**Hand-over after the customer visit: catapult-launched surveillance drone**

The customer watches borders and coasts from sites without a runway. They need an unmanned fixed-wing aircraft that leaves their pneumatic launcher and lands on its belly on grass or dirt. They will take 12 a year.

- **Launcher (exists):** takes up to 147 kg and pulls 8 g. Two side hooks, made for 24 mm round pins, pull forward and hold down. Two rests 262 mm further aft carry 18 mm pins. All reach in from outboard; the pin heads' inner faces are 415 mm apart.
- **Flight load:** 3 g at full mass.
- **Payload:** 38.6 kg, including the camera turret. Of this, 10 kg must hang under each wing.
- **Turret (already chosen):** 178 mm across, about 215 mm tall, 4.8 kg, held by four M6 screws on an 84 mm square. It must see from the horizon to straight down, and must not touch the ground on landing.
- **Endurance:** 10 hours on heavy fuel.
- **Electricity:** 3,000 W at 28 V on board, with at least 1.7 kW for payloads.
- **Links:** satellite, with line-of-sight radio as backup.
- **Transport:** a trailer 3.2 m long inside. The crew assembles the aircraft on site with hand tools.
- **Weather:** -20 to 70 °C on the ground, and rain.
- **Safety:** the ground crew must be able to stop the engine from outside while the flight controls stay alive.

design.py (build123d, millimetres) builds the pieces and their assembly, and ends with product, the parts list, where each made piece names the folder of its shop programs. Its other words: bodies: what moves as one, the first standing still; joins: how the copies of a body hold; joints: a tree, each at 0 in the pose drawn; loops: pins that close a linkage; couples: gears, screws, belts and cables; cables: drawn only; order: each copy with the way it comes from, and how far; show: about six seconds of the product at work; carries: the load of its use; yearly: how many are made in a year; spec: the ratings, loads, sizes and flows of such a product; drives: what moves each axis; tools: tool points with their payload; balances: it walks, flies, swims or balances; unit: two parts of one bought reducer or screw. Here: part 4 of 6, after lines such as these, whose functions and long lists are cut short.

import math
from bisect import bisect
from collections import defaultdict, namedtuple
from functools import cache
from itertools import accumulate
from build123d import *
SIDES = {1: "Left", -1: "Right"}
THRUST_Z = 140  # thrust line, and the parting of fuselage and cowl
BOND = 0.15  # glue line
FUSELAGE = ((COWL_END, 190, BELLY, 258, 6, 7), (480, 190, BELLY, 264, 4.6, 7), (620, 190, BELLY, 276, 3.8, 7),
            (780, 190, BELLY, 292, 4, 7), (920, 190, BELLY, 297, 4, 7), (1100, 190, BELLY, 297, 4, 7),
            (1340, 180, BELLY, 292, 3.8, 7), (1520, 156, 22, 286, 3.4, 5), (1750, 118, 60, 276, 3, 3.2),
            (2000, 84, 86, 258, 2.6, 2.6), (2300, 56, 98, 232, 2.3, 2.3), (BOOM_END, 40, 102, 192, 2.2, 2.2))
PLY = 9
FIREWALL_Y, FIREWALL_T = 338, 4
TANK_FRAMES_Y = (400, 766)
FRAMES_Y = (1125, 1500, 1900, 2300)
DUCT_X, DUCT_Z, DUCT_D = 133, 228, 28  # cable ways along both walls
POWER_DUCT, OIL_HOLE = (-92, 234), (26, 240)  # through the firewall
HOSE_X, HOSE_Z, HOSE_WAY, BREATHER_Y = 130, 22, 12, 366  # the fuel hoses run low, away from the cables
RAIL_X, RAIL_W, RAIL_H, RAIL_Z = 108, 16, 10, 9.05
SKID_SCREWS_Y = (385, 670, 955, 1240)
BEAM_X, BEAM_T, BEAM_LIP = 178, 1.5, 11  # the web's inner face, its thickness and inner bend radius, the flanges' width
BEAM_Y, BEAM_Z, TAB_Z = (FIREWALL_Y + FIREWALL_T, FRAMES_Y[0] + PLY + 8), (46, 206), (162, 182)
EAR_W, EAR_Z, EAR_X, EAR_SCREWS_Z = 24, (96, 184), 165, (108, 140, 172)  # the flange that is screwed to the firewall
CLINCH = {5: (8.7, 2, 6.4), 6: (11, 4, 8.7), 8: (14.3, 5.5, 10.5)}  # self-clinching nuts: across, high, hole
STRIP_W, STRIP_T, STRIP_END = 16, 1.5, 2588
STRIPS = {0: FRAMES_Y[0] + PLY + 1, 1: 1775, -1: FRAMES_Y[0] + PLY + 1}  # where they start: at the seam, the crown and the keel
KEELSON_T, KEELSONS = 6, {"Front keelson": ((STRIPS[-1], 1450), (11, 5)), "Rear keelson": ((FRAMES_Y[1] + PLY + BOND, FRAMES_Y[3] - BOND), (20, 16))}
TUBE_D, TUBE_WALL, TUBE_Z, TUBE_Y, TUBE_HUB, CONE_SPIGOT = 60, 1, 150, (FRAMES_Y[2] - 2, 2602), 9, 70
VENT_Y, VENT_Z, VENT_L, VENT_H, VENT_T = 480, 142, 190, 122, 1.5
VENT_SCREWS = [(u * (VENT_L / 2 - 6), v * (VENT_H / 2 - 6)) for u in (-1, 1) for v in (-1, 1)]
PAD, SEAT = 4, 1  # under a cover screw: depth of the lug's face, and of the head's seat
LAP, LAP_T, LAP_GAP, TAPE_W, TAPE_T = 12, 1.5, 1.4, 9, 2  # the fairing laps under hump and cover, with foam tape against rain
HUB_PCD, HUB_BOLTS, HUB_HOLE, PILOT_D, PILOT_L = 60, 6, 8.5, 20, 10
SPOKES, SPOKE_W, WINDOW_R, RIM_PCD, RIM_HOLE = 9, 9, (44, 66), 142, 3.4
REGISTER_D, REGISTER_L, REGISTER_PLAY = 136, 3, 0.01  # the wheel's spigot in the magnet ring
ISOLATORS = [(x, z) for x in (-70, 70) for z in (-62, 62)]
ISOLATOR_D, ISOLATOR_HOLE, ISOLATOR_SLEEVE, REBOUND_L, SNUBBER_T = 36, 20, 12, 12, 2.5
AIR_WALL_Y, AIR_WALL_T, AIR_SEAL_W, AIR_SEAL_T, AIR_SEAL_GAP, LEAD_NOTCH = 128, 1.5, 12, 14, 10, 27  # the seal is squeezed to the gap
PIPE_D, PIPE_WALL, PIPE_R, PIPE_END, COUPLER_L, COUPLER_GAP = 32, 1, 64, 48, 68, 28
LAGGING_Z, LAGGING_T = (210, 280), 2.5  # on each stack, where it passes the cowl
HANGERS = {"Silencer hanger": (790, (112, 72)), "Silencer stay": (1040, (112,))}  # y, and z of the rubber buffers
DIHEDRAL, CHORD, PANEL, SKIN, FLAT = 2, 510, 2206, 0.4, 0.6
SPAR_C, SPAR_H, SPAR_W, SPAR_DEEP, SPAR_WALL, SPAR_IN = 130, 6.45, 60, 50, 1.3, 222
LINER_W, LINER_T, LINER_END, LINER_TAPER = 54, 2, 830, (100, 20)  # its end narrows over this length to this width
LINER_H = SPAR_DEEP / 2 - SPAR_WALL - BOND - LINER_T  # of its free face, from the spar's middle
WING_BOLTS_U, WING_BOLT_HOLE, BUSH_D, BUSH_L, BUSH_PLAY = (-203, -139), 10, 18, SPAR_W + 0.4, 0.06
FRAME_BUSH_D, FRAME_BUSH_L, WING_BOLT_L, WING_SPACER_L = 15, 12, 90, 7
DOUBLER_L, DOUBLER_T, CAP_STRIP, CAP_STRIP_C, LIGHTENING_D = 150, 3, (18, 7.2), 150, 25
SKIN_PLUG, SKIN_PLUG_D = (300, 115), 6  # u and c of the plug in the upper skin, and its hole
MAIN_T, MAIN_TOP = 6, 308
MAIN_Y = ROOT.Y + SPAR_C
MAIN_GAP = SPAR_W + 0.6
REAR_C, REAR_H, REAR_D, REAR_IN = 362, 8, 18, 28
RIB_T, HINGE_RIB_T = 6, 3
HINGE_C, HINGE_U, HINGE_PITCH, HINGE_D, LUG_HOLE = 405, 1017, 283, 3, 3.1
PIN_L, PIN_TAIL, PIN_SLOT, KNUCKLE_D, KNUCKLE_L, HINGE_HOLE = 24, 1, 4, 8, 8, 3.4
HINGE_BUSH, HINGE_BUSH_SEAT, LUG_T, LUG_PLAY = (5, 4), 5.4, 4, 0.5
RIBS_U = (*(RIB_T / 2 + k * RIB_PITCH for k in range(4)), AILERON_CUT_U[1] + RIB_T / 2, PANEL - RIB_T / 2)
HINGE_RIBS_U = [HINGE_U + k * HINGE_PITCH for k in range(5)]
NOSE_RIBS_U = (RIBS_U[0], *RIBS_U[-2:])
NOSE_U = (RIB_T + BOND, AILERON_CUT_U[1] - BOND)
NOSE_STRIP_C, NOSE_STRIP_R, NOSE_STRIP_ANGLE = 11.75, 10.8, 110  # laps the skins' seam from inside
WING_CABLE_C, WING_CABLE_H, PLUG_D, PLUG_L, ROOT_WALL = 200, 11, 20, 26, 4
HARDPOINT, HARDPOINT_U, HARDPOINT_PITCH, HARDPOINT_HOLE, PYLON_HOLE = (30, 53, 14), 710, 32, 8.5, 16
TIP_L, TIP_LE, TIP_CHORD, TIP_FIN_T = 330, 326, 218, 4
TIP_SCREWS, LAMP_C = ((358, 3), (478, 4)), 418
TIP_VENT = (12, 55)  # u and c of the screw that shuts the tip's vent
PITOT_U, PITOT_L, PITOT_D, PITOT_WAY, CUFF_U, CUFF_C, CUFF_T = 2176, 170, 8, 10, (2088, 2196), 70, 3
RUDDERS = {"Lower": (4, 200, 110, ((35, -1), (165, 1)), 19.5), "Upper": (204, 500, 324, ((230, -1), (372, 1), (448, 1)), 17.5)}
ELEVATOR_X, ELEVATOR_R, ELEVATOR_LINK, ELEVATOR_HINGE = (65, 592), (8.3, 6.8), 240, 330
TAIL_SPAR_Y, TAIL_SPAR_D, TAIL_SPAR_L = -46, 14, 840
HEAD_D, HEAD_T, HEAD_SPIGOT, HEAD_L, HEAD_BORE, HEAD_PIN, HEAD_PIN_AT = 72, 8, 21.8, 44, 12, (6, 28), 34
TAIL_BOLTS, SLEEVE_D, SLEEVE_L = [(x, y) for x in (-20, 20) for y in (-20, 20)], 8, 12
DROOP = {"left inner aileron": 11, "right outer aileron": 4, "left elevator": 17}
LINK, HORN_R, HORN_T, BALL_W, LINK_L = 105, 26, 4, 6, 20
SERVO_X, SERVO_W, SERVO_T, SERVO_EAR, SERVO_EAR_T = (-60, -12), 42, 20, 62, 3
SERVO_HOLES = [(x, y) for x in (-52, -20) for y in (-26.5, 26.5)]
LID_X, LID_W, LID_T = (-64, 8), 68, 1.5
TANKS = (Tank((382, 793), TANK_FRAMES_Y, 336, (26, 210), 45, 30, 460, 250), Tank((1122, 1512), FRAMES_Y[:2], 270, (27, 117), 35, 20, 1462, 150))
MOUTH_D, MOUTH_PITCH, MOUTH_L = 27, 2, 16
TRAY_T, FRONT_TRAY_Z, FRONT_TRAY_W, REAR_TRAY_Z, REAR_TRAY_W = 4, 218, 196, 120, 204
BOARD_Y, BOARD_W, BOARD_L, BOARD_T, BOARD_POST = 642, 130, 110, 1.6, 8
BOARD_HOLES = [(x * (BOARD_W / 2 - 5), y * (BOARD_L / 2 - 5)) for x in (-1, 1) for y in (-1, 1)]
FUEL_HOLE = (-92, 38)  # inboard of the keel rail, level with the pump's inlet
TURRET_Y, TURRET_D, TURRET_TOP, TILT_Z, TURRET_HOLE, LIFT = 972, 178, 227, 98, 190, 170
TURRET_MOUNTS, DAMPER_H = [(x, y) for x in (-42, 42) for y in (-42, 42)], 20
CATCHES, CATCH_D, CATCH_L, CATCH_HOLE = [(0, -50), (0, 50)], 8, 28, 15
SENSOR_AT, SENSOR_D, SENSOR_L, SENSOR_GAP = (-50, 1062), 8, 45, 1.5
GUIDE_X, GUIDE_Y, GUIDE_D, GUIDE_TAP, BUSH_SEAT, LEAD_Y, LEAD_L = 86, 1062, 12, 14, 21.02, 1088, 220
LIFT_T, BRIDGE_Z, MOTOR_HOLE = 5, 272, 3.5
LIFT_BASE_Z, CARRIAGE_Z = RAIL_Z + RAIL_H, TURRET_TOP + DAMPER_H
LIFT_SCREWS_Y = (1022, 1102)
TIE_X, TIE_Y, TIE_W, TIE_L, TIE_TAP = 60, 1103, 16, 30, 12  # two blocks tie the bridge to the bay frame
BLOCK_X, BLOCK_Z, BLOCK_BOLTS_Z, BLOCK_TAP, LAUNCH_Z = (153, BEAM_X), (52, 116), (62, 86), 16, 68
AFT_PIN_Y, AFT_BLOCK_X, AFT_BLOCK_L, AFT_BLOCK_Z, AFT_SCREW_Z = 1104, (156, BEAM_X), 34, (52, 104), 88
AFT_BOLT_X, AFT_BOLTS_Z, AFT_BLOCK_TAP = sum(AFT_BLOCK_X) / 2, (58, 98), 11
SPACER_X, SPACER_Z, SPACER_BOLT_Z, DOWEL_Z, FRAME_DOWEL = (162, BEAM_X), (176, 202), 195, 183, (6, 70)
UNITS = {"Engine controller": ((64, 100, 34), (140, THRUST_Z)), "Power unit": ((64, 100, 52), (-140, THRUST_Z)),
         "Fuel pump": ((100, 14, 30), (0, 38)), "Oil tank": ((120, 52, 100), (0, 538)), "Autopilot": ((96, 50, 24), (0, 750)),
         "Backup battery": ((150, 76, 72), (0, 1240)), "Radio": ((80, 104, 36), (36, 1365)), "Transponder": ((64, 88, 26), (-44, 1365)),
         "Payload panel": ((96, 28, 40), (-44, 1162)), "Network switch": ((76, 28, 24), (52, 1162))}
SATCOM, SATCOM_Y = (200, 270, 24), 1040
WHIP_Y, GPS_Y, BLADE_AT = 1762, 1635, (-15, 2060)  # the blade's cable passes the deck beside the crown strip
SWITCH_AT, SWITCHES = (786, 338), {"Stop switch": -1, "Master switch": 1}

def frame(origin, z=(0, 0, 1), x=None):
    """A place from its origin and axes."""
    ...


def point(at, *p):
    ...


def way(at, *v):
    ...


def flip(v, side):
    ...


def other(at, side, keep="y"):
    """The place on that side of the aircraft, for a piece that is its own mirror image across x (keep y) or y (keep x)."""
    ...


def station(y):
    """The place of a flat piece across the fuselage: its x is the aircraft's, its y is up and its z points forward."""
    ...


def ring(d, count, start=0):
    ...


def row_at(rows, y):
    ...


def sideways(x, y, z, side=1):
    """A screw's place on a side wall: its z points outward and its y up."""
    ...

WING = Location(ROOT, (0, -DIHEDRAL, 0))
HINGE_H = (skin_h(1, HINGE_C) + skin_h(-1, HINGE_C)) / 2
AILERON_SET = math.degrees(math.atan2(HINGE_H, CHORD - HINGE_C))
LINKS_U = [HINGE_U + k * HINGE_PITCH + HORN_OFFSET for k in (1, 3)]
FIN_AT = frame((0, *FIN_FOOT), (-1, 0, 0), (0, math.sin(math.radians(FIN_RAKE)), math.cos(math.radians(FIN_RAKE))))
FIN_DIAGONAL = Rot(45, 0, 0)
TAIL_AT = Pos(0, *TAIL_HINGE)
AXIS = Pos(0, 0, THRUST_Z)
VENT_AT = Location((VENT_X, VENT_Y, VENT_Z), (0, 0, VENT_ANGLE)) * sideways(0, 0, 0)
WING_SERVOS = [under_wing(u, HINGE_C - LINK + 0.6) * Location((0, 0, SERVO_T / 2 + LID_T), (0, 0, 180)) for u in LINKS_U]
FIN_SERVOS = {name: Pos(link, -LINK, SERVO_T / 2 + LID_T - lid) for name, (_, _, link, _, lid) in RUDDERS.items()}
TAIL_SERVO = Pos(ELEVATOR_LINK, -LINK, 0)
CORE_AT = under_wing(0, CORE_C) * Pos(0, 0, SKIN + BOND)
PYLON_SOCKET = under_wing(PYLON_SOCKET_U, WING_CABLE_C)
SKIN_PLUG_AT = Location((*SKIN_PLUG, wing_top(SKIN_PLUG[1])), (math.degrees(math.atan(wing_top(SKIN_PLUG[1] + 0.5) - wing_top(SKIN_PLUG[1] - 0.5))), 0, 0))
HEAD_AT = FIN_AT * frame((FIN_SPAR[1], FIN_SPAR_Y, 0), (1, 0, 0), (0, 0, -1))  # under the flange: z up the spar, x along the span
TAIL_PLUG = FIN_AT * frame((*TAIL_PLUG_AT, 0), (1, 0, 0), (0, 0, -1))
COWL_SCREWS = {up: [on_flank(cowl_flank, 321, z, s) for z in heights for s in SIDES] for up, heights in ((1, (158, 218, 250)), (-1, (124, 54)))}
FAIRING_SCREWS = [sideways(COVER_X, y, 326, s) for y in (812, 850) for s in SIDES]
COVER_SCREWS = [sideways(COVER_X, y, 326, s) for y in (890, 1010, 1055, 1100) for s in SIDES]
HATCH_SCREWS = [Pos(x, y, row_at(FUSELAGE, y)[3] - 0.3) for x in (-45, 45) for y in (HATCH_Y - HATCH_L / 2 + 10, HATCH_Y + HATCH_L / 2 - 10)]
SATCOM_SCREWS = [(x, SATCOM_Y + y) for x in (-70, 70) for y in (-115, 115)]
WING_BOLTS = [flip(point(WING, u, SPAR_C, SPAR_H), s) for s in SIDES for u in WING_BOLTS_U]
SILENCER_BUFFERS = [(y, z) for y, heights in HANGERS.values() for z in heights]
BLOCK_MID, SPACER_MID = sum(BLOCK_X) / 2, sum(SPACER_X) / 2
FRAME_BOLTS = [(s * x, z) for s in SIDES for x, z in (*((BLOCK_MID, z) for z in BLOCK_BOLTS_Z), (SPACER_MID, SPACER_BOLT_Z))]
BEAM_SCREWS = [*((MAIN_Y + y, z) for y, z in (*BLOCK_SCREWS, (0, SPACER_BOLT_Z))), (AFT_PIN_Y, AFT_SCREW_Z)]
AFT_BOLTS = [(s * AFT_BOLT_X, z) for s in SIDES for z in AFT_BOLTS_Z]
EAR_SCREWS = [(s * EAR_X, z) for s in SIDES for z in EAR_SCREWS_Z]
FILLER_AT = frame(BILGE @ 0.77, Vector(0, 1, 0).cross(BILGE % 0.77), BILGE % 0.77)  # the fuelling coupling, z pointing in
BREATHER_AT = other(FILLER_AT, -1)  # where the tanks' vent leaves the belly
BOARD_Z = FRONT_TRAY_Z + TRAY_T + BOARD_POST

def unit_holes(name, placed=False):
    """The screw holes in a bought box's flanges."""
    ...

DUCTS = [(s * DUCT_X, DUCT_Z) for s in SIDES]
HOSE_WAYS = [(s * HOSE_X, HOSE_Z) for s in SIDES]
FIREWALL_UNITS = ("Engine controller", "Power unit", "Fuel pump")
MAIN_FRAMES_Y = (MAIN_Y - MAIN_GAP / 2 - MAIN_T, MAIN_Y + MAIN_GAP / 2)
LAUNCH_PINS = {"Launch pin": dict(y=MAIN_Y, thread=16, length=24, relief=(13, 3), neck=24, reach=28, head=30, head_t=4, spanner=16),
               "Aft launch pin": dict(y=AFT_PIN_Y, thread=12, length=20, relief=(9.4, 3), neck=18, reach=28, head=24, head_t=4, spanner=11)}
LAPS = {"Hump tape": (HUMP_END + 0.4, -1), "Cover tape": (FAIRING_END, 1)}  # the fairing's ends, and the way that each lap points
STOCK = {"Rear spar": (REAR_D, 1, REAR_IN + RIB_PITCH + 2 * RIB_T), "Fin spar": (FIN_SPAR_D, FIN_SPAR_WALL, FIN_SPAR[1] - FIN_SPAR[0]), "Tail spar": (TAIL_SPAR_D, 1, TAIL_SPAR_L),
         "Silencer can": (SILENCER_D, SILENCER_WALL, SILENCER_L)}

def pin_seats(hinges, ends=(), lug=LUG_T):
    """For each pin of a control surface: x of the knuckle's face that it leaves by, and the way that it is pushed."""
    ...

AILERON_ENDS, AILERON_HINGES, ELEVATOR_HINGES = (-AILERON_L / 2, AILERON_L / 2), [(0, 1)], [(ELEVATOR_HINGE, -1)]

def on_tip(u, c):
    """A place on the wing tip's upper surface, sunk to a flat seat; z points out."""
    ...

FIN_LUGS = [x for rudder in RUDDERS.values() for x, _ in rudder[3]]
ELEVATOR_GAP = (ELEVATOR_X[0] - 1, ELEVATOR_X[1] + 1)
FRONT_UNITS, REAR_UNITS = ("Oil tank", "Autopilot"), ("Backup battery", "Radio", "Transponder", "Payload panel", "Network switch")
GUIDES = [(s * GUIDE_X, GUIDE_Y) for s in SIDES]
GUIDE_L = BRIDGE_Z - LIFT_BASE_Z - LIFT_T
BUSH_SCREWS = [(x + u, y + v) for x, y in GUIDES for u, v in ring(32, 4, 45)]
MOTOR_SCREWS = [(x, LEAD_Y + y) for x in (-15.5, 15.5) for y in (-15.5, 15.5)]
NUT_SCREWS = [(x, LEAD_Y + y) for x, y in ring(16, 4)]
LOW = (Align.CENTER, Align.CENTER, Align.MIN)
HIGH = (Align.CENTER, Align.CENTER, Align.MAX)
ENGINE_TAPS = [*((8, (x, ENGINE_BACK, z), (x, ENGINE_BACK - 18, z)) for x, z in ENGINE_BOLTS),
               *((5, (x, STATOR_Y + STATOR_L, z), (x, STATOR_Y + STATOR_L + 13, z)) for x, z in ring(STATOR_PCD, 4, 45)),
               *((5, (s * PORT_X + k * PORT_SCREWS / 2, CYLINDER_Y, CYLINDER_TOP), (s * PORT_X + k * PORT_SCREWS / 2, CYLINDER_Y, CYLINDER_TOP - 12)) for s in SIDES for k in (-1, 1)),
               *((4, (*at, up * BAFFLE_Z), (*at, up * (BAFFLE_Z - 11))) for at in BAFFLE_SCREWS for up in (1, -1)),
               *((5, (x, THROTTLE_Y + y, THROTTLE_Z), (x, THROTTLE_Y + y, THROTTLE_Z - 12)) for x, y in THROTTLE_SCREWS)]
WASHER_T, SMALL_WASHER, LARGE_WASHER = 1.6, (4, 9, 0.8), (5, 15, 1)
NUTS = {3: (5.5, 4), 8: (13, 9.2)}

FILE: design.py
@cache
def make_lock_nut(d):
    flats, high = NUTS[d]
    with BuildPart() as nut:
        with BuildSketch():
            RegularPolygon(flats / 2, 6, major_radius=False)
        extrude(amount=0.7 * high)
        Cylinder(0.46 * flats, high, align=LOW)
        Hole(d / 2)
    return nut.part

@cache
def make_insert(d, length):
    with BuildPart() as insert:
        Cylinder(d / 2 + 0.5, length, align=HIGH)
        Hole(d / 2)
    return insert.part


@cache
def make_round(d, length, bore=0):
    """Threaded rod, sensor or spacer, from z = 0 down."""
    with BuildPart() as piece:
        Cylinder(d / 2, length, align=HIGH)
        if bore:
            Hole(bore / 2)
    return piece.part


@cache
def make_dowel(d, length):
    with BuildPart() as dowel:
        Cylinder(d / 2, length, align=LOW)
        chamfer(dowel.edges().filter_by(GeomType.CIRCLE), d / 10)
    return dowel.part


# ---- The pieces, where each copy sits, and the order in which they go together ----

PIECES, PLACES, BODIES = {}, defaultdict(list), defaultdict(list, airframe=[])
JOINS, JOINTS, LOOPS, DRIVES, ORDER = [], [], [], [], []
GREY, ALU, STEEL, BLACK = "#b5b0a8 paint", "aluminium", "stainless steel", "black plastic"
AL6061, AL7075, SS304 = "aluminium 6061-T6", "aluminium 7075-T6", "stainless steel 304"
PITCH = {3: 0.5, 4: 0.7, 5: 0.8, 6: 1, 8: 1.25, 12: 1.75, 16: 2}
UP, DOWN, FORE, AFT = Vector(0, 0, 1), Vector(0, 0, -1), Vector(0, -1, 0), Vector(0, 1, 0)
HERE = Pos()


def xyz(v):
    return [round(c, 4) for c in Vector(v)]


def thread(d, a, b, male=False):
    return {"male": male, "d": d, "pitch": PITCH[d], "from": list(a), "to": list(b)}


def made(material, finish, *names):
    for name in names:
        PIECES[name] = {"folder": name.lower().replace(" ", "_"), "material": material, "finish": finish}


def bought(name, what, material, finish, grams, threads=()):
    PIECES[name] = {"bought": what, "material": material, "finish": finish, "grams": grams, **({"threads": list(threads)} if threads else {})}


def both(*names):
    return [f"{side} {name}" for name in names for side in SIDES.values()]


made("PC", GREY, "Deck shell", "Belly shell")
made("PA12", GREY, "Upper cowl", "Lower cowl", "Hump", "Dorsal fairing", "Dorsal cover", "Hatch", "Fin", "Upper rudder", "Lower rudder", "Tail cone",
     "Tailplane centre", "Tailplane panel", *both("cheek", "root fairing", "wing tip", "aileron", "elevator"))
made("PA12", "white plastic", "Hatch frame", "Servo bay")
made("PA12", "black paint", "Pitot cuff")
made("PP", BLACK, "Skid")
made("ABS", BLACK, "Tip fin")
made("HDPE", "white plastic", "Front tank", "Rear tank")
made("foam", "foam", "Inner core", "Outer core", "Nose core", "Cap core", *both("servo core"))
made("spruce", "spruce", "Seam batten")
made("maple", "maple", "Cap strip")
made("plywood", "plywood", "Front tank frame", "Rear tank frame", "Bay frame", "Tray frame", "Boom frame", "Tail frame", "Nose rib", "Root rib", "Wing rib", *KEELSONS)
made("maple", GREY, "Propeller")
made(AL6061, GREY, "Servo lid", *both("upper skin", "lower skin"))
made(AL6061, "black paint", "Firewall")
made(AL7075, "black paint", "Engine mount")
made(AL6061, ALU, "Keel rail", "Launch block", "Aft block", "Frame spacer", "Bridge block", "Rear spar", "Hinge rib", "Hardpoint", "Fin spar", "Tail spar",
     "Front tray", "Lift bridge", "Carriage", "Vent screen")
made(AL7075, ALU, "Main frame", "Main spar", "Spar liner", "Spar doubler", "Spar bush", "Tail head", "Lift base", "Spoked wheel", "Hub plate")
made("alloy steel 42CrMo4", "zinc steel", *LAUNCH_PINS)
made("aluminium 5052-H32", ALU, "Cooling baffle", "Lower baffle", "Rear tray", "Hump bulkhead", "Aileron web", "Nose strip", *both("side beam"))
made(SS304, STEEL, "Exhaust stack", "Exhaust pipe", "Port flange")
made(SS304, "#2a2a2c paint", "Silencer inlet", "Silencer can", "Silencer cap", "Tailpipe", *HANGERS)  # silicone paint for 600 C
made("hardened shaft steel", "ground steel", "Guide rod")
made("FR4", "green", "Distribution board")
for name in ("Upper cowl", "Lower cowl"):
    PIECES[name]["inside"] = "black paint"
NECK_THREAD = {"d": MOUTH_D, "pitch": MOUTH_PITCH}
for name, tank in zip(("Front tank", "Rear tank"), TANKS):
    PIECES[name]["threads"] = [{"male": False, **NECK_THREAD, "from": [0, tank.neck_y, tank.neck_top], "to": [0, tank.neck_y, tank.neck_top - MOUTH_L]}]
for (name, p), holder, (x0, x1), y in zip(LAUNCH_PINS.items(), ("Launch block", "Aft block"), (BLOCK_X, AFT_BLOCK_X), (0, AFT_PIN_Y - FRAMES_Y[0])):
    PIECES[name]["threads"] = [thread(p["thread"], (0, 0, -p["relief"][1]), (0, 0, -p["length"]), True)]
    PIECES[holder]["threads"] = [thread(p["thread"], ((x1 - x0) / 2, y, LAUNCH_Z), ((x0 - x1) / 2, y, LAUNCH_Z))]

ENGINE = "aero engine, two-stroke flat twin-cylinder piston motor 400 cc, heavy fuel, injected, 22 kW at 6500 rpm"
GENERATOR = f"frameless outer-rotor starter-generator 150 x 45, 3 kW, with a {REGISTER_D} H6 register and three leads of 16 mm2"
THROTTLE = "electronic throttle body 40 mm with servo, 12 V, 0.5 N m"
SERVO = "brushless UAV servo 20 mm, 28 V 1.5 A, keyed CAN sockets in and out, steel spur gears 300:1, magnetic encoder, IP67, 3 N m rated, 9 N m stall, with arm"
TURRET = "stabilised daylight and infrared camera turret 178 mm, 28 V 60 W, video and control by Ethernet, with direct-drive pan and tilt servo motors, encoders and slip ring"
STEPPER = f"lead screw stepper motor 17 x 40, Tr8 x 2, {LEAD_L} long, 1.5 A"
ISOLATOR = f"fail-safe two-piece rubber engine mount {ISOLATOR_D} for M8, with steel sleeve"
BALL_LINK = "ball link M3, bore 3"
bought("Engine", ENGINE, "aluminium", "#2b2b2b paint", 12800, [thread(*tap) for tap in ENGINE_TAPS])
bought("Crankshaft", ENGINE, "steel", "steel", 2200, [thread(8, (x, y, 0), (x, y, -14)) for x, y in ring(HUB_PCD, HUB_BOLTS)])
bought("Generator stator", GENERATOR, "laminated steel", "black paint", 1400)
bought("Generator rotor", GENERATOR, "steel", "black paint", 900, [thread(3, (x, y, 0), (x, y, -10)) for x, y in ring(RIM_PCD, SPOKES, 90)])
bought("Throttle body", THROTTLE, "aluminium", ALU, 260)
bought("Throttle butterfly", THROTTLE, "brass", "brass", 30)
bought("Air filter", "conical air filter 80 x 70, neck 48, with band clamp", "cotton gauze and steel mesh", "#8a2a22 plastic", 110)
bought("Exhaust coupler", f"stainless exhaust bellows {PIPE_D} x {COUPLER_L} with three tie springs, one end slit", SS304, "#4a4643 paint", 75)
bought("Exhaust clip", "stainless hose clip 33 to 37 x 12 with bolt", SS304, STEEL, 30)
bought("Port gasket", "exhaust port gasket 1 mm, graphite on a steel core", "graphite", "#4a4643 paint", 3)  # drawn as its screws squeeze it, by 20%
bought("Stack lagging", f"aluminised silica exhaust wrap for 1000 C, {LAGGING_T} thick, with lock wire", "silica cloth", ALU, 14)
for name in both("heat barrier"):
    bought(name, "self-adhesive aluminised glass-fibre heat barrier 0.5 thick, cut from a sheet of 660 x 200", "aluminium foil on glass fibre", ALU, 42)
for name in both("hump barrier"):
    bought(name, "self-adhesive aluminised glass-fibre heat barrier 0.5 thick, cut from a sheet of 340 x 100", "aluminium foil on glass fibre", ALU, 13)
for name, length in zip(LAPS, (340, 380)):
    bought(name, f"self-adhesive closed-cell EPDM foam tape {TAPE_W} x {TAPE_T}, {length} long", "foam", "black rubber", 1)
bought("Baffle seal", f"silicone foam strip {AIR_SEAL_W} x {AIR_SEAL_T} for 200 C, 560 long", "silicone foam", "black rubber", 23)
bought("Boom tube", f"carbon tube {TUBE_D} x {TUBE_WALL}, wound at 45 degrees, {TUBE_Y[1] - TUBE_Y[0]} long", "carbon fibre", BLACK, round(0.287 * (TUBE_Y[1] - TUBE_Y[0])))
bought("Hinge bush", "plain bearing bush {} x {} x {}, solid bronze".format(HINGE_D, *HINGE_BUSH), "bronze", "bronze", 0.4)
bought("Frame bush", f"hardened and ground bush DIN 179 A {WING_BOLT_HOLE} F7 x {FRAME_BUSH_D} n6 x {FRAME_BUSH_L}", "hardened steel", "ground steel", 9)
bought("Skin plug", f"flat blanking plug for a {SKIN_PLUG_D} mm hole", "PA6", BLACK, 0.1)
for name, up in (("Seam strip", 0), ("Crown strip", 1), ("Keel strip", -1)):
    length = STRIP_END - STRIPS[up]
    bought(name, f"pultruded carbon strip {STRIP_W} x {STRIP_T}, {length} long", "carbon fibre", BLACK, round(0.037 * length))
bought("Engine isolator", ISOLATOR, "rubber CR bonded to steel", "black rubber", 58)
bought("Rebound ring", f"rebound ring {ISOLATOR_D} x {REBOUND_L} for a fail-safe engine mount", "rubber CR", "black rubber", 14)
bought("Snubbing washer", f"snubbing washer 8.4 x {ISOLATOR_D} x {SNUBBER_T}", "steel", "zinc steel", 19)
bought("Clinch nut M8", "self-clinching nut M8", "steel", "zinc steel", 5, [thread(8, (0, 0, CLINCH[8][1]), (0, 0, -0.9))])
BUFFERS = {"Silencer buffer": (20, 20, 6, 18, 20, "silicone rubber"), "Turret damper": (25, DAMPER_H, 6, 18, 28, "rubber CR")}
for name, (d, h, m, stud, grams, rubber) in BUFFERS.items():
    bought(name, f"rubber buffer mount {d} x {h} M{m}, stud {stud} mm and tapped hole", f"{rubber} bonded to steel", "black rubber", grams,
           [thread(m, (0, 0, 0), (0, 0, -stud), True), thread(m, (0, 0, h), (0, 0, h - m))])
for name, what, finish, grams in (("Engine controller", "engine control unit with twin ignition, 28 V 3 A", "black paint", 450),
                                  ("Power unit", "generator rectifier, regulator and starter, 28 V 3000 W, CAN, with start-enable input, 4 A lithium charger and fused 2000 W payload outlet", ALU, 1100),
                                  ("Fuel pump", "fuel pump with filter and pressure regulator, 12 V 25 W", "black paint", 220),
                                  ("Oil tank", "two-stroke oil tank 0.55 l with metering pump, 12 V", "white plastic", 310),
                                  ("Autopilot", "autopilot with damped inertial unit and satellite receiver, three isolated CAN ports, open-drain engine-cut output and Ethernet, 28 V 8 W", "#a02a20 paint", 210),
                                  ("Backup battery", "lithium-ion starter pack 7S of 15 C cells, 25.2 V 9 Ah, with protection circuit, thermistor, 125 A fuse and remote master switch input", "#27408b plastic", 1450),
                                  ("Radio", "mesh network radio with Ethernet port and open-drain engine-cut output, 28 V 25 W", "black paint", 480),
                                  ("Network switch", "rugged Ethernet switch, 5 ports, 28 V 5 W", "black paint", 90),
                                  ("Payload panel", "payload outlet panel, 28 V 70 A, with three fused and keyed sockets and Ethernet", "black paint", 180),
                                  ("Transponder", "mode S transponder with ADS-B, 28 V 10 W", "#c8a020 paint", 190)):
    bought(name, what, "plastic case" if "plastic" in finish else "aluminium case", finish, grams)
bought("Tank cap", "filler plug M27 x 2 with FKM seal, feed pipe with clunk, and vent pipe", "aluminium", "#a02a20 paint", 70,
       [{"male": True, **NECK_THREAD, "from": [0, 0, 0], "to": [0, 0, 4 - MOUTH_L]}])
bought("Fuel coupling", "flush self-sealing fuelling and drain coupling with 6 mm nipples and FKM seals", "aluminium", ALU, 20)
bought("Satcom terminal", "flat-panel low-orbit satellite terminal with Ethernet port, 28 V 40 W", "plastic case", "white plastic", 1100,
       [thread(4, (x, y - SATCOM_Y, 0), (x, y - SATCOM_Y, -9)) for x, y in SATCOM_SCREWS])
bought("Whip aerial", "whip aerial 250 mm", "glass fibre", BLACK, 45)
bought("Satellite aerial", "GNSS patch aerial 56 mm", "plastic case", GREY, 60)
bought("Blade aerial", "swept blade aerial 1090 MHz", "glass fibre", "#2e3033 plastic", 70)
bought("Pitot probe", "pitot-static probe 8 mm with air data sensor, CAN, 28 V", "aluminium", "black paint", 40)
bought("Tip lamp", "LED navigation and strobe lamp, 28 V 4 W", "PC", "clear", 35)
for name in SWITCHES:
    bought(name, "sealed miniature locking-lever switch with 6 mm bush, on-off, 28 V 3 A", "brass", "chrome", 5, [{"male": True, "d": 6, "pitch": 0.75, "from": [0, 0, -3], "to": [0, 0, 5]}])
bought("Wing plug", "blind-mate circular plug 20 mm, keyed, 10 poles, 10 A", "aluminium", "black paint", 22)
bought("Root socket", "blind-mate circular socket 20 mm, keyed, 10 poles, 10 A, its insert floats by 1.5", "aluminium", "black paint", 20)
bought("Pylon socket", "sealed flush socket 16 mm, keyed, 6 poles, 10 A", "aluminium", "black paint", 7)
bought("Tail plug", "blind-mate circular plug 14 mm, keyed, 8 poles, 3 A", "aluminium", "black paint", 5)
bought("Tail socket", "blind-mate circular socket 14 mm, keyed, 8 poles, 3 A, its insert floats by 1", "aluminium", "black paint", 5)
bought("Wing bolt", f"shoulder screw 10 x {WING_BOLT_L}, M8, ISO 7379, 12.9", "alloy steel", "blackened steel", 70,
       [thread(8, (0, 0, -WING_BOLT_L - 2), (0, 0, -WING_BOLT_L - 13), True)])
bought("Wing bolt spacer", f"spacer sleeve 10.4 x 18 x {WING_SPACER_L}", "steel", "zinc steel", 9.3)
bought("Turret base", TURRET, "aluminium", GREY, 1000, [thread(6, (x, y, 0), (x, y, -20)) for x, y in TURRET_MOUNTS + CATCHES])
bought("Turret yoke", TURRET, "aluminium", GREY, 1300)
bought("Turret head", TURRET, "aluminium", GREY, 2500)
bought("Lift motor", STEPPER, "laminated steel", "black paint", 290, [thread(3, (x, y - LEAD_Y, 0), (x, y - LEAD_Y, 6)) for x, y in MOTOR_SCREWS])
bought("Lead screw", STEPPER, SS304, "steel", 80)
bought("Lead nut", STEPPER, "brass", "brass", 14)
bought("Home sensor", f"inductive proximity sensor M8 x 1, {SENSOR_L} long, 3 mm on any metal, 10 to 30 V", SS304, STEEL, 16,
       [{"male": True, "d": SENSOR_D, "pitch": 1, "from": [0, 0, -5], "to": [0, 0, -SENSOR_L]}])
bought("Catch sleeve", f"spacer sleeve 6.2 x {CATCH_D} x {CATCH_L}", SS304, STEEL, 4)
bought("Catch washer", "large washer 6.4 x 18 x 1.6", SS304, STEEL, 3)
bought("Guide bush", "linear plain bearing 12 x 21 x 57, long, flanged, polymer-lined, 2 kN static", "aluminium", ALU, 50)
bought("Servo case", SERVO, "aluminium", "black paint", 135)
bought("Servo arm", SERVO, "steel", "#2b2b2b paint", 15, [thread(3, (-BALL_W / 2, 0, -HORN_R), (-BALL_W / 2 - HORN_T, 0, -HORN_R))])
bought("Ball link", BALL_LINK, "steel", "#2b2b2b paint", 3, [thread(3, (0, 0, LINK_L), (0, 0, 9))])
bought("Link ball", BALL_LINK, "bearing steel", "chrome", 1)
bought("Board spacer", f"spacer sleeve 3.2 x 6 x {BOARD_POST}", "aluminium", ALU, 0.5)
bought("Tail sleeve", f"compression limiter 5.3 x {SLEEVE_D} x {SLEEVE_L}", SS304, STEEL, 2.7)
bought("Large washer", "large or penny washer ISO7093 M5, 15 x 1, zinc steel", "steel", "zinc steel", 1.21)
bought("Duct grommet", f"top-hat grommet for a {DUCT_D} mm hole", "rubber", "black rubber", 2)
bought("Hose grommet", f"top-hat grommet for a {HOSE_WAY} mm hole", "rubber NBR", "black rubber", 0.6)
bought("Spar grommet", f"top-hat grommet for a {PITOT_WAY} mm hole", "rubber", "black rubber", 0.5)
PUSHROD_L = LINK - 22
for name, what in (("Pushrod", f"ROD M3x{PUSHROD_L}"), ("Jam nut", "ISO4032 M3"), ("Switch nut", "ISO4035 M6x0.75"), ("Sensor nut", "ISO4035 M8x1"),
                   ("Washer M4", "ISO7089 M4"), ("Washer M6", "ISO7089 M6"), ("Washer M8", "ISO7089 M8"), ("Insert M4", "INSERT M4x6"),
                   ("Frame dowel", "ISO2338 {}x{}".format(*FRAME_DOWEL)), ("Tail dowel", "ISO2338 {}x{}".format(*HEAD_PIN)), ("Hinge pin", f"ISO2338 {HINGE_D}x{PIN_L}"),
                   *((f"Clinch nut M{d}", f"CLINCH M{d}") for d in (5, 6)), *((f"Lock nut M{d}", f"ISO10511 M{d}") for d in NUTS)):
    PIECES[name] = {"bought": what}


def copy(name, at=HERE, body="airframe", **joins):
    """Places one more copy of a piece, with its joins to copies that are already there."""
    PLACES[name].append(at)
    this = f"{name}-{len(PLACES[name])}"
    BODIES[body].append(this)
    for kind, others in joins.items():
        JOINS.extend([this, o, kind] for o in ([others] if isinstance(others, str) else others))
    return this


def step(steps, copies, *moves):
    """They come in from the end of these moves."""
    copies = [copies] if isinstance(copies, str) else list(copies)
    how = {"path": [xyz(m) for m in moves]} if len(moves) > 1 else {"from": xyz(moves[0].normalized()), "travel": round(moves[0].length)} if moves else {}
    steps.append({"put": copies, **how})


def put(steps, name, at=HERE, *moves, body="airframe", **joins):
    this = copy(name, at, body, **joins)
    step(steps, this, *moves)
    return this


def fit(steps, name, group, *moves):
    """Fits a group that was built aside."""
    steps.append({"group": name, "steps": group})
    step(steps, "@" + name, *moves)


def fasten(steps, name, places, travel, body="airframe", **joins):
    """Small parts that go in along their own z; those that point one way share a step."""
    ways = defaultdict(list)
    for at in places:
        ways[tuple(round(c, 5) for c in way(at, 0, 0, 1))].append(copy(name, at, body, **joins))
    for direction, copies in ways.items():
        step(steps, copies, Vector(direction) * travel)


def screws(steps, kind, d, length, places, body="airframe", reach=2, washers=False):
    # Every machine screw without a lock nut goes in with thread locker, which no join names
    if washers:
        fasten(steps, f"Washer M{d}", places, 4, body)
        places = [at * Pos(0, 0, SMALL_WASHER[2] if d == SMALL_WASHER[0] else WASHER_T) for at in places]
    size = f"{d}x{length}" if kind == "Tapping" else f"M{d}x{length}"
    standard = {"Cap": "ISO4762", "Button": "ISO7380", "Countersunk": "ISO10642", "Tapping": "TAPPING"}[kind]
    PIECES[f"{kind} screw {size}"] = {"bought": f"{standard} {size}", **({"finish": STEEL} if kind != "Cap" else {})}
    fasten(steps, f"{kind} screw {size}", places, length + reach, body)


def with_inserts(name, at, places):
    """A printed piece with its M4 inserts, as a group."""
    group = []
    host = put(group, name, at)
    fasten(group, "Insert M4", [p * Pos(0, 0, -PAD) for p in places], 8, press=host)
    return host, group


def cover_screws(places):
    screws(ORDER, "Button", 4, 10, [at * Pos(0, 0, -SEAT) for at in places])


def on_large_washers(places, steps=ORDER):
    fasten(steps, "Large washer", places, 4)
    screws(steps, "Cap", 5, 20, [at * Pos(0, 0, LARGE_WASHER[2]) for at in places])


def hinge(name, on, at, axis, limits=None):
    JOINTS.append({"name": name, "type": "hinge", "on": on, "moves": name, "at": xyz(at), "axis": xyz(axis), **({"range": list(limits)} if limits else {})})


def drive(joint, by, rated, peak, speed):
    DRIVES.append({"joint": joint, "by": list(by), "rated": rated, "peak": peak, "speed": speed, "brake": False})


def on_tray(steps, names, at, t, washers=False):
    for name in names:
        put(steps, name, at * Pos(*UNITS[name][1], t), way(at, 0, 0, 60))
        screws(steps, "Cap", 4, 8, [at * Pos(x, y, t + 3) for x, y in unit_holes(name, True)], washers=washers)


def hinge_bushes(steps, at, seats, host, body="airframe"):
    """Bonded in line on a straight wire. Seats: x of the outer end along the hinge, and the way out."""
    fasten(steps, "Hinge bush", [at * frame((x, 0, 0), (out, 0, 0)) for x, out in seats], HINGE_BUSH[1] + 2, body, glue=host)


def hinge_pins(steps, at, seats, surface, body, side=1):
    for face, toward in seats:
        home = at * frame((side * (face - toward * (KNUCKLE_L + PIN_TAIL)), 0, 0), (side * toward, 0, 0))
        put(steps, "Hinge pin", home, way(home, 0, 0, PIN_TAIL - PIN_L - 0.5), way(at, 0, 0, -20), body=body, glue=surface)


def linkage(steps, name, servo, pivot, axis, horn, throw):
    """A control surface's hinge, with the servo, arm and rod that work it. horn: from the hinge toward the horn's eye."""
    shaft, inward, centre = way(servo, 1, 0, 0), way(servo, 0, 0, 1), servo.position
    front, rear = centre + horn * HORN_R, pivot + horn * HORN_R
    aft, arm, bar = (rear - front).normalized(), f"{name} servo", f"{name} rod"
    unit = [copy("Servo case", servo), copy("Servo arm", frame(centre, -horn, shaft), arm)]
    step(steps, unit, inward * -40)
    lid = servo * Pos(0, 0, -SERVO_T / 2 - LID_T)
    put(steps, "Servo lid", lid, inward * -30)
    screws(steps, "Tapping", 2.9, 13, [lid * Location((x, y, 0), (180, 0, 0)) for x, y in SERVO_HOLES])
    group = []
    put(group, "Pushrod", frame((front + rear) / 2 + aft * PUSHROD_L / 2, aft), body=bar)
    for eye, toward, body in ((front, aft, arm), (rear, -aft, name)):
        put(group, "Jam nut", frame(eye + toward * LINK_L, toward, shaft), toward * -12, body=bar)
        step(group, [copy("Ball link", frame(eye, toward, shaft), bar), copy("Link ball", frame(eye, shaft), body)], toward * -12)
    fit(steps, bar, group, shaft * 3, inward * -30)
    screws(steps, "Cap", 3, 10, [frame(front + shaft * BALL_W / 2, shaft)], arm)
    screws(steps, "Cap", 3, 16, [frame(rear + shaft * BALL_W / 2, shaft)], name)
    fasten(steps, "Lock nut M3", [frame(rear - shaft * (BALL_W / 2 + HORN_T), -shaft)], 8, name)
    droop = DROOP.get(name, 0)
    hinge(name, "airframe", pivot, axis, (droop - throw, droop + throw))
    hinge(arm, "airframe", centre, axis)
    hinge(bar, arm, front, axis)
    LOOPS.append({"between": [bar, name], "at": xyz(rear), "axis": xyz(axis)})
    drive(name, unit, 3, 9, 200)


# The belly with its rails, strips and skid
belly = put(ORDER, "Belly shell")
rails = [put(ORDER, "Keel rail", Pos(s * RAIL_X, 0, RAIL_Z), UP * 150, glue=belly) for s in SIDES]
keel = put(ORDER, "Keel strip", AXIS, UP * 150, glue=belly)
keelsons = [put(ORDER, name, Plane.YZ.location, UP * 150, glue=keel) for name in KEELSONS]
laps = [put(ORDER, "Seam strip", AXIS * Rot(0, 90 - 90 * s, 0), UP * 30, glue=belly) for s in SIDES]
fasten(ORDER, "Hose grommet", [BREATHER_AT], 10, glue=belly)
fasten(ORDER, "Fuel coupling", [FILLER_AT], 10, glue=belly)
put(ORDER, "Skid", HERE, DOWN * 20)
screws(ORDER, "Countersunk", 5, 20, [Location((s * RAIL_X, y, 0.3), (180, 0, 0)) for s in SIDES for y in SKID_SCREWS_Y])

# The skeleton is built aside, between the side beams, whose slots and screws place its frames
skeleton, beams, beam_steps, RIGHTWARD = [], [], {}, Vector(-1, 0, 0)
for s, side in SIDES.items():
    group = beam_steps[s] = []
    beams.append(put(group, f"{side} side beam"))
    fasten(group, "Clinch nut M5", [frame((s * EAR_X, BEAM_Y[0] + BEAM_T, z), AFT) for z in EAR_SCREWS_Z], 6, press=beams[-1])
    fasten(group, "Clinch nut M6", [frame((s * BEAM_X, y, z), (-s, 0, 0)) for y, z in SILENCER_BUFFERS], 6, press=beams[-1])
    put(group, "Aft block", Pos(s * AFT_BOLT_X, FRAMES_Y[0], 0), Vector(-s * 30, 0, 0), glue=beams[-1])
    laps.append(put(group, "Seam batten", Location((s * (BEAM_X + BEAM_T + BOND), 0, THRUST_Z), (0, 90 - 90 * s, 0)), Vector(s * 10, 0, 0), glue=[beams[-1], belly]))
skeleton += beam_steps[1]

group = []
frame_bushes = lambda toward: [frame(p + toward * MAIN_GAP / 2, toward) for p in WING_BOLTS]
formers = [put(group, "Main frame", station(MAIN_FRAMES_Y[0] + MAIN_T), glue=[belly, *rails, *beams])]
fasten(group, "Frame bush", frame_bushes(FORE), 10, press=formers[0])
step(group, [copy("Launch block", other(Pos(BLOCK_MID, MAIN_Y, 0), s)) for s in SIDES], AFT * 30)
for s, side in SIDES.items():
    inner = []
    spacer = put(inner, "Frame spacer", Pos(s * SPACER_MID, MAIN_Y, 0))
    put(inner, "Frame dowel", frame((s * SPACER_MID, MAIN_Y - FRAME_DOWEL[1] / 2, DOWEL_Z), AFT), AFT * 80, press=spacer)
    fit(group, f"{side.lower()} spacer", inner, AFT * 30)
screws(group, "Cap", 6, 20, [frame((x, MAIN_FRAMES_Y[0], z), FORE) for x, z in FRAME_BOLTS])
inner = []
formers.append(put(inner, "Main frame", station(MAIN_FRAMES_Y[1] + MAIN_T), glue=[belly, *rails, *beams]))
fasten(inner, "Frame bush", frame_bushes(AFT), 10, press=formers[1])
fit(group, "rear main frame", inner, AFT * 30)
screws(group, "Cap", 6, 20, [frame((x, MAIN_FRAMES_Y[1] + MAIN_T, z), AFT) for x, z in FRAME_BOLTS])
for former, y, toward in zip(formers, (MAIN_FRAMES_Y[0], MAIN_FRAMES_Y[1] + MAIN_T), (FORE, AFT)):
    for name, holes in (("Duct grommet", DUCTS), ("Hose grommet", HOSE_WAYS)):
        fasten(group, name, [frame((x, y, z), toward) for x, z in holes], 10, glue=former)
fit(skeleton, "main frames", group, RIGHTWARD * 40)
rear_main = formers[1]

group = []
put(group, "Front tank")
for name, y, toward in zip(("Front tank frame", "Rear tank frame"), TANK_FRAMES_Y, (FORE, AFT)):
    formers.append(put(group, name, station(y + PLY), toward * 40, glue=[belly, *rails, *beams]))
put(group, "Front tray", Pos(0, 0, FRONT_TRAY_Z), UP * 80, glue=formers[-2:])
fit(skeleton, "tank", group, RIGHTWARD * 400)

group = []
tray = put(group, "Rear tray", Pos(0, 0, REAR_TRAY_Z))
on_tray(group, REAR_UNITS, Pos(0, 0, REAR_TRAY_Z), TRAY_T, washers=True)  # so that the screws end flush, clear of the tank
put(group, "Rear tank", HERE, DOWN * 50)
for name, y, toward, more in zip(("Bay frame", "Tray frame"), FRAMES_Y, (FORE, AFT), (beams, [keel])):
    formers.append(put(group, name, station(y + PLY), toward * 20, glue=[belly, tray, *more]))
put(group, "Tank cap", Pos(0, TANKS[1].neck_y, TANKS[1].neck_top), UP * 30)
fit(skeleton, "rear tray", group, RIGHTWARD * 40)
fit(skeleton, "right side beam", beam_steps[-1], RIGHTWARD * 40)
screws(skeleton, "Button", 6, 16, [sideways(BEAM_X + BEAM_T, y, z, s) for s in SIDES for y, z in BEAM_SCREWS])
on_large_washers([frame((x, FRAMES_Y[0] + PLY, z), AFT) for x, z in AFT_BOLTS], skeleton)

group, wall = [], station(FIREWALL_Y + FIREWALL_T)
behind = lambda x, z: wall * Location((x, z, 0), (180, 0, 0))
formers.append(put(group, "Firewall", wall, glue=[belly, *rails]))
fasten(group, "Clinch nut M8", [behind(x, THRUST_Z + z) for x, z in ISOLATORS], 6, press=formers[-1])
fasten(group, "Duct grommet", [behind(*at) for at in (*DUCTS, POWER_DUCT)], 10, glue=formers[-1])
fasten(group, "Hose grommet", [behind(*at) for at in (FUEL_HOLE, OIL_HOLE)], 10, glue=formers[-1])
fit(skeleton, "firewall", group, FORE * 30)
screws(skeleton, "Countersunk", 5, 10, [wall * Pos(x, z, FIREWALL_T - 0.3) for x, z in EAR_SCREWS])
on_tray(skeleton, FIREWALL_UNITS, wall, FIREWALL_T)
fit(ORDER, "skeleton", skeleton, UP * 320)

put(ORDER, "Tank cap", Pos(0, TANKS[0].neck_y, TANKS[0].neck_top), UP * 30)
on_tray(ORDER, FRONT_UNITS, Pos(0, 0, FRONT_TRAY_Z), TRAY_T)
fasten(ORDER, "Board spacer", [Pos(x, BOARD_Y + y, BOARD_Z) for x, y in BOARD_HOLES], 20)
put(ORDER, "Distribution board", Pos(0, BOARD_Y, BOARD_Z), UP * 60)
screws(ORDER, "Cap", 3, 14, [Pos(x, BOARD_Y + y, BOARD_Z + BOARD_T) for x, y in BOARD_HOLES])
group = []
tube = put(group, "Boom tube", frame((0, TUBE_Y[1], TUBE_Z), AFT))
for name, y, move in zip(("Boom frame", "Tail frame"), FRAMES_Y[2:], (FORE * 20, AFT * 320)):
    formers.append(put(group, name, station(y + PLY), move, glue=[belly, keel, keelsons[1], tube]))
cone = put(group, "Tail cone", HERE, AFT * 20, glue=[belly, tube])
fit(ORDER, "boom", group, UP * 200)

# The turret on its lift
group, lift = [], "turret lift"
put(group, "Carriage", Pos(0, 0, CARRIAGE_Z), body=lift)
top = CARRIAGE_Z + LIFT_T
fasten(group, "Guide bush", [Pos(x, y, top) for x, y in GUIDES], 60, lift)
screws(group, "Cap", 4, 8, [Pos(x, y, top + 2) for x, y in BUSH_SCREWS], lift)
nut = put(group, "Lead nut", Pos(0, LEAD_Y, top), UP * 20, body=lift)
screws(group, "Cap", 3, 8, [Pos(x, y, top + 3.5) for x, y in NUT_SCREWS], lift)
inner = []
turret = [copy("Turret base", Pos(0, TURRET_Y, TURRET_TOP), lift), copy("Turret yoke", Pos(0, TURRET_Y, TILT_Z), "turret pan"), copy("Turret head", Pos(0, TURRET_Y, TILT_Z), "turret tilt")]
step(inner, turret)
fasten(inner, "Turret damper", [Pos(x, TURRET_Y + y, TURRET_TOP) for x, y in TURRET_MOUNTS], 22, lift)
fit(group, "turret", inner, DOWN * 40)
screws(group, "Cap", 6, 12, [Pos(x, TURRET_Y + y, top) for x, y in TURRET_MOUNTS], lift, washers=True)
# Two sleeved screws stand clear in the carriage: they snub the turret at launch, and catch it should a damper tear
catches = [Pos(x, TURRET_Y + y, TURRET_TOP + CATCH_L) for x, y in CATCHES]
fasten(group, "Catch sleeve", catches, 32, lift)
fasten(group, "Catch washer", catches, 4, lift)
screws(group, "Cap", 6, 40, [at * Pos(0, 0, WASHER_T) for at in catches], lift)
inner = []
put(inner, "Lift base", Pos(0, 0, LIFT_BASE_Z))
fasten(inner, "Guide rod", [Pos(x, y, BRIDGE_Z - GUIDE_L / 2) for x, y in GUIDES], 20)
screws(inner, "Cap", 6, 16, [Location((x, y, LIFT_BASE_Z), (180, 0, 0)) for x, y in GUIDES])
fit(ORDER, "lift guides", inner, UP * 300)
screws(ORDER, "Cap", 5, 12, [Pos(s * RAIL_X, y, LIFT_BASE_Z + LIFT_T) for s in SIDES for y in LIFT_SCREWS_Y])
fit(ORDER, "carriage", group, UP * 320)
group, top = [], BRIDGE_Z + LIFT_T
put(group, "Lift bridge", Pos(0, 0, BRIDGE_Z))
stepper = [copy("Lift motor", Pos(0, LEAD_Y, top)), copy("Lead screw", Pos(0, LEAD_Y, top), "lift screw")]
step(group, stepper, UP * (LEAD_L + 10))
screws(group, "Cap", 3, 10, [Location((x, y, BRIDGE_Z), (180, 0, 0)) for x, y in MOTOR_SCREWS])
step(group, [copy("Bridge block", Pos(s * TIE_X, FRAMES_Y[0], BRIDGE_Z - TIE_W / 2)) for s in SIDES], DOWN * 20)
screws(group, "Cap", 5, 16, [Pos(s * TIE_X, TIE_Y, top) for s in SIDES])
fit(ORDER, "lift motor", group, UP * 280)
screws(ORDER, "Cap", 6, 16, [Pos(x, y, top) for x, y in GUIDES])
on_large_washers([frame((s * TIE_X, FRAMES_Y[0] + PLY, BRIDGE_Z - TIE_W / 2), AFT) for s in SIDES])
put(ORDER, "Home sensor", Pos(*SENSOR_AT, CARRIAGE_Z + LIFT_T + SENSOR_GAP + SENSOR_L), UP * 30)
put(ORDER, "Sensor nut", Pos(*SENSOR_AT, top), UP * 30)
JOINTS.append({"name": lift, "type": "slide", "on": "airframe", "moves": lift, "at": [0, GUIDE_Y, CARRIAGE_Z], "axis": [0, 0, -1], "range": [0, LIFT]})
hinge("lift screw", "airframe", (0, LEAD_Y, top), UP)
hinge("turret pan", lift, (0, TURRET_Y, TURRET_TOP), UP)
hinge("turret tilt", "turret pan", (0, TURRET_Y, TILT_Z), (1, 0, 0), (-30, 90))
drive(lift, stepper, 150, 220, 20)
drive("turret pan", turret[:2], 1, 2, 120)
drive("turret tilt", turret[1:], 1, 2, 120)

# The deck closes the fuselage, over the battens and strips that stand up from the belly; fairings and aerials are bonded to it
rim, inner = with_inserts("Hatch frame", HERE, HATCH_SCREWS)
group = []
deck = put(group, "Deck shell", glue=[belly, cone, rim, *formers, *laps])
put(group, "Crown strip", AXIS, DOWN * 150, glue=deck)
fit(group, "hatch frame", inner, DOWN * 200)
fit(ORDER, "deck", group, UP * 220)
put(ORDER, "Hatch", HERE, UP * 30)
cover_screws(HATCH_SCREWS)
for name, y in (("Whip aerial", WHIP_Y), ("Satellite aerial", GPS_Y)):
    a, b = (Vector(0, y + k, row_at(FUSELAGE, y + k)[3] + 0.1) for k in (-20, 20))
    put(ORDER, name, Location((a + b) / 2, (-(b - a).get_angle(AFT), 0, 0)), UP * 20, glue=deck)
put(ORDER, "Blade aerial", HERE, UP * 20, glue=deck)

for s, side in SIDES.items():
    k, out = (1 - s) // 2, Vector(s, 0, 0)
    cheek, group = with_inserts(f"{side} cheek", HERE, COWL_SCREWS[1][k::2] + COWL_SCREWS[-1][k::2])
    JOINS.extend([cheek, shell_copy, "glue"] for shell_copy in (deck, belly))
    vent = other(VENT_AT, s)
    put(group, "Vent screen", vent, way(vent, 0, 0, 20))
    screws(group, "Tapping", 2.9, 9.5, [vent * Pos(u, v, VENT_T) for u, v in VENT_SCREWS])
    fit(ORDER, f"{side.lower()} cheek", group, out * 80)
    put(ORDER, f"{side} heat barrier", HERE, out * 20, glue=[deck, belly])
    stub, group = with_inserts(f"{side} root fairing", HERE, FAIRING_SCREWS[k::2] + COVER_SCREWS[k::2])
    JOINS.extend([stub, base, "glue"] for base in (deck, rear_main))
    socket = other(WING * frame((-0.3, WING_CABLE_C, WING_CABLE_H), (-1, 0, 0)), s)
    put(group, "Root socket", socket, way(socket, 0, 0, 130), glue=stub)
    fit(ORDER, f"{side.lower()} root fairing", group, UP * 80)

# Fin, rudders and tailplane
upward = way(FIN_AT, 1, 0, 0)
group = []
fin = put(group, "Fin", FIN_AT * FIN_DIAGONAL.inverse(), glue=deck)
spar = put(group, "Fin spar", HEAD_AT * Pos(0, 0, -STOCK["Fin spar"][2]), upward * 580, glue=[fin, cone])
head = put(group, "Tail head", HEAD_AT, upward * 50, glue=spar)
put(group, "Tail dowel", HEAD_AT * frame((-HEAD_PIN[1] / 2, 0, -HEAD_PIN_AT), (1, 0, 0)), Vector(40, 0, 0), press=head)
put(group, "Tail socket", TAIL_PLUG * Rot(180, 0, 0), upward * 20, glue=fin)
hinge_bushes(group, FIN_AT, [(x + LUG_T / 2, 1) for x in FIN_LUGS], fin)
for name, (_, _, _, hinges, _) in RUDDERS.items():
    body = f"{name.lower()} rudder"
    hinge_pins(group, FIN_AT, pin_seats(hinges), put(group, f"{name} rudder", FIN_AT, way(FIN_AT, 0, 40, 0), body=body), body)
for name, at in FIN_SERVOS.items():
    linkage(group, f"{name.lower()} rudder", FIN_AT * at, point(FIN_AT, at.position.X, 0, 0), upward, Vector(1, 0, 0), 25)
fit(ORDER, "fin", group, upward * 130)

group = []
centre = put(group, "Tailplane centre", TAIL_AT)
tail_bolts = [HEAD_AT * Pos(x, y, HEAD_T + SLEEVE_L) for x, y in TAIL_BOLTS]
fasten(group, "Tail sleeve", tail_bolts, 30, glue=centre)
put(group, "Tail plug", TAIL_PLUG, upward * -25, glue=centre)
spar = put(group, "Tail spar", frame(point(TAIL_AT, -TAIL_SPAR_L / 2, TAIL_SPAR_Y, 0), (1, 0, 0)), Vector(760, 0, 0), glue=centre)
for s, side in SIDES.items():
    name, out = f"{side.lower()} elevator", Vector(s, 0, 0)
    panel = put(group, "Tailplane panel", TAIL_AT * Rot(0, 90 - 90 * s, 0), out * 150, glue=[centre, spar])
    at = TAIL_AT * Rot(-DROOP.get(name, 0), 0, 0)
    hinge_bushes(group, TAIL_AT, [(s * ELEVATOR_GAP[0], s)], centre)
    hinge_bushes(group, TAIL_AT, [(s * x, -s) for x in (ELEVATOR_HINGE - LUG_T / 2, ELEVATOR_GAP[1])], panel)
    hinge_pins(group, at, pin_seats(ELEVATOR_HINGES, ELEVATOR_X), put(group, f"{side} elevator", at, way(at, 0, 40, 0), body=name), name, s)
    linkage(group, name, TAIL_AT * other(TAIL_SERVO, s, "x"), point(TAIL_AT, s * ELEVATOR_LINK, 0, 0), (1, 0, 0), way(at, 0, 0, -1), 25)
fit(ORDER, "tailplane", group, upward * 40)
on_large_washers(tail_bolts)

# The wings are built aside, slid in between the main frames and bolted
for s, side in SIDES.items():
    wing = other(WING, s)  # mirrored pieces lie in this frame with u running the other way
    here = lambda u, c, h: flip(point(WING, u, c, h), s)
    out, up, group = flip(way(WING, 1, 0, 0), s), way(wing, 0, 0, 1), []
    rib = lambda u: wing * frame((s * u, 0, 0), (1, 0, 0), (0, 1, 0))
    spar = put(group, "Main spar", frame(here(0, SPAR_C, SPAR_H), up, out))
    liners = [put(group, "Spar liner", frame(here(0, SPAR_C, SPAR_H + k * (LINER_H + LINER_T / 2)), up, out), up * -12 * k, out * -(SPAR_IN + LINER_END + 10), glue=spar) for k in (-1, 1)]
    put(group, "Hardpoint", frame(here(HARDPOINT_U, SPAR_C, SPAR_H - LINER_H + BOND), up, out), up * 8, out * -(HARDPOINT_U + SPAR_IN + 30), glue=liners[0])
    inside = SPAR_W / 2 - SPAR_WALL - BOND - DOUBLER_T / 2
    doublers = [put(group, "Spar doubler", frame(here(0, SPAR_C + k * inside, SPAR_H), AFT, out), AFT * -8 * k, out * -(DOUBLER_L + 10), glue=spar) for k in (-1, 1)]
    strip = put(group, "Cap strip", frame(here(0, CAP_STRIP_C, SPAR_H + SPAR_DEEP / 2 + 0.1), up, out), up * 20, glue=spar)
    fasten(group, "Spar bush", [frame(here(u, SPAR_C, SPAR_H), AFT) for u in WING_BOLTS_U], 70, glue=[spar, *doublers])
    if s > 0:
        fasten(group, "Spar grommet", [frame(here(PITOT_U, SPAR_C + k * SPAR_W / 2, SPAR_H), AFT * k) for k in (-1, 1)], 10, glue=spar)
    step(group, nose := [copy("Nose rib", rib(u), glue=spar) for u in NOSE_RIBS_U], FORE * 30)
    ribs = [copy("Wing rib" if k else "Root rib", rib(u), glue=spar) for k, u in enumerate(RIBS_U)]
    hinges = [copy("Hinge rib", rib(u), glue=spar) for u in HINGE_RIBS_U]
    for copies in (ribs, hinges):
        step(group, copies, AFT * 30)
    put(group, "Wing plug", frame(here(0, WING_CABLE_C, WING_CABLE_H), out), out * 25, AFT * 20, up * 50, glue=ribs[0])
    put(group, "Rear spar", frame(here(-REAR_IN, REAR_C, REAR_H), out), out * -STOCK["Rear spar"][2], glue=ribs[:2])
    lower = put(group, f"{side} lower skin", wing, up * -40, glue=[spar, *nose, *ribs, *hinges])
    servos = [other(WING * at, s, "x") for at in WING_SERVOS]
    step(group, [copy("Servo bay", at, glue=[lower, beside]) for at, beside in zip(servos, hinges[1::2])], up * 70)
    put(group, "Pylon socket", other(WING * PYLON_SOCKET, s), up * 70, glue=lower)
    bay = lambda stations, k: other(WING * Pos((stations[k] + stations[k + 1]) / 2, 0, 0) * CORE_AT, s)
    step(group, backing := [*(copy("Inner core", bay(RIBS_U, k), glue=lower) for k in range(3)),
                            *(copy(f"{side} servo core" if k % 2 else "Outer core", bay(HINGE_RIBS_U, k), glue=lower) for k in range(4))], way(bay(RIBS_U, 0), 0, 0, 70))
    step(group, webs := [copy("Aileron web", bay(HINGE_RIBS_U, k), glue=[lower, *hinges[k:k + 2]]) for k in range(4)], way(bay(RIBS_U, 0), 0, 0, 50))
    nose_at = wing * Pos(s * sum(NOSE_U) / 2, 0, 0)
    lap = put(group, "Nose strip", nose_at * Pos(0, NOSE_STRIP_C, 0), AFT * 20, up * 60, glue=lower)
    fillers = [put(group, "Nose core", nose_at, up * 70, glue=[lower, spar]), put(group, "Cap core", wing * Pos(s * PANEL / 2, 0, 0), up * 20, glue=spar)]
    upper = put(group, f"{side} upper skin", wing, up * 60, glue=[lower, strip, lap, *nose, *ribs, *hinges, *backing, *webs, *fillers])
    tip = put(group, f"{side} wing tip", wing * Pos(s * (PANEL + BOND), 0, 0), out * 50, glue=[spar, ribs[-1], nose[-1]])
    plug = other(WING * SKIN_PLUG_AT, s)
    put(group, "Skin plug", plug, way(plug, 0, 0, 10), glue=upper)
    screws(group, "Tapping", 2.9, 6.5, [other(WING * Pos(PANEL + BOND, 0, 0) * on_tip(*TIP_VENT), s)])
    surfaces, ailerons = {}, []
    for k, which in enumerate(("inner", "outer")):
        name = f"{side.lower()} {which} aileron"
        surfaces[name] = wing * Location((s * (HINGE_U + (2 * k + 1) * HINGE_PITCH), HINGE_C, HINGE_H), (-AILERON_SET - DROOP.get(name, 0), 0, 0))
        inner = []
        ailerons.append(put(inner, f"{side} aileron", surfaces[name], body=name))
        hinge_bushes(inner, surfaces[name], [(s * AILERON_ENDS[0], -s)], ailerons[-1], name)
        fit(group, name, inner, way(surfaces[name], 0, 60, 0))
    middle, inboard, outboard = pin_seats(AILERON_HINGES, AILERON_ENDS, HINGE_RIB_T)
    for (name, at), aileron, seats in zip(surfaces.items(), ailerons, ((inboard, middle, outboard), (middle, outboard))):
        hinge_pins(group, at, seats, aileron, name, s)
    for (name, at), servo, u in zip(surfaces.items(), servos, LINKS_U):
        linkage(group, name, servo, here(u, HINGE_C, HINGE_H), way(wing, 1, 0, 0), way(at, 0, 0, -1), 20)
    if s > 0:
        cuff = put(group, "Pitot cuff", WING, FORE * 90, glue=[upper, lower])
        put(group, "Pitot probe", frame(here(PITOT_U, 0, 0), FORE), FORE * 60, glue=cuff)
    u = PANEL + BOND + TIP_L
    tip_fin = put(group, "Tip fin", rib(u + TIP_FIN_T / 2), out * 20)
    screws(group, "Tapping", 3.5, 16, [frame(here(u + TIP_FIN_T, c, h), out) for c, h in TIP_SCREWS])
    put(group, "Tip lamp", frame(here(u + TIP_FIN_T, LAMP_C, 4), out, AFT), out * 20, glue=tip_fin)
    fit(ORDER, f"{side.lower()} wing", group, out * (SPAR_IN + 30))
fasten(ORDER, "Wing bolt", [at * Pos(0, 0, FRAME_BUSH_L) for at in frame_bushes(AFT)], WING_BOLT_L + 15)
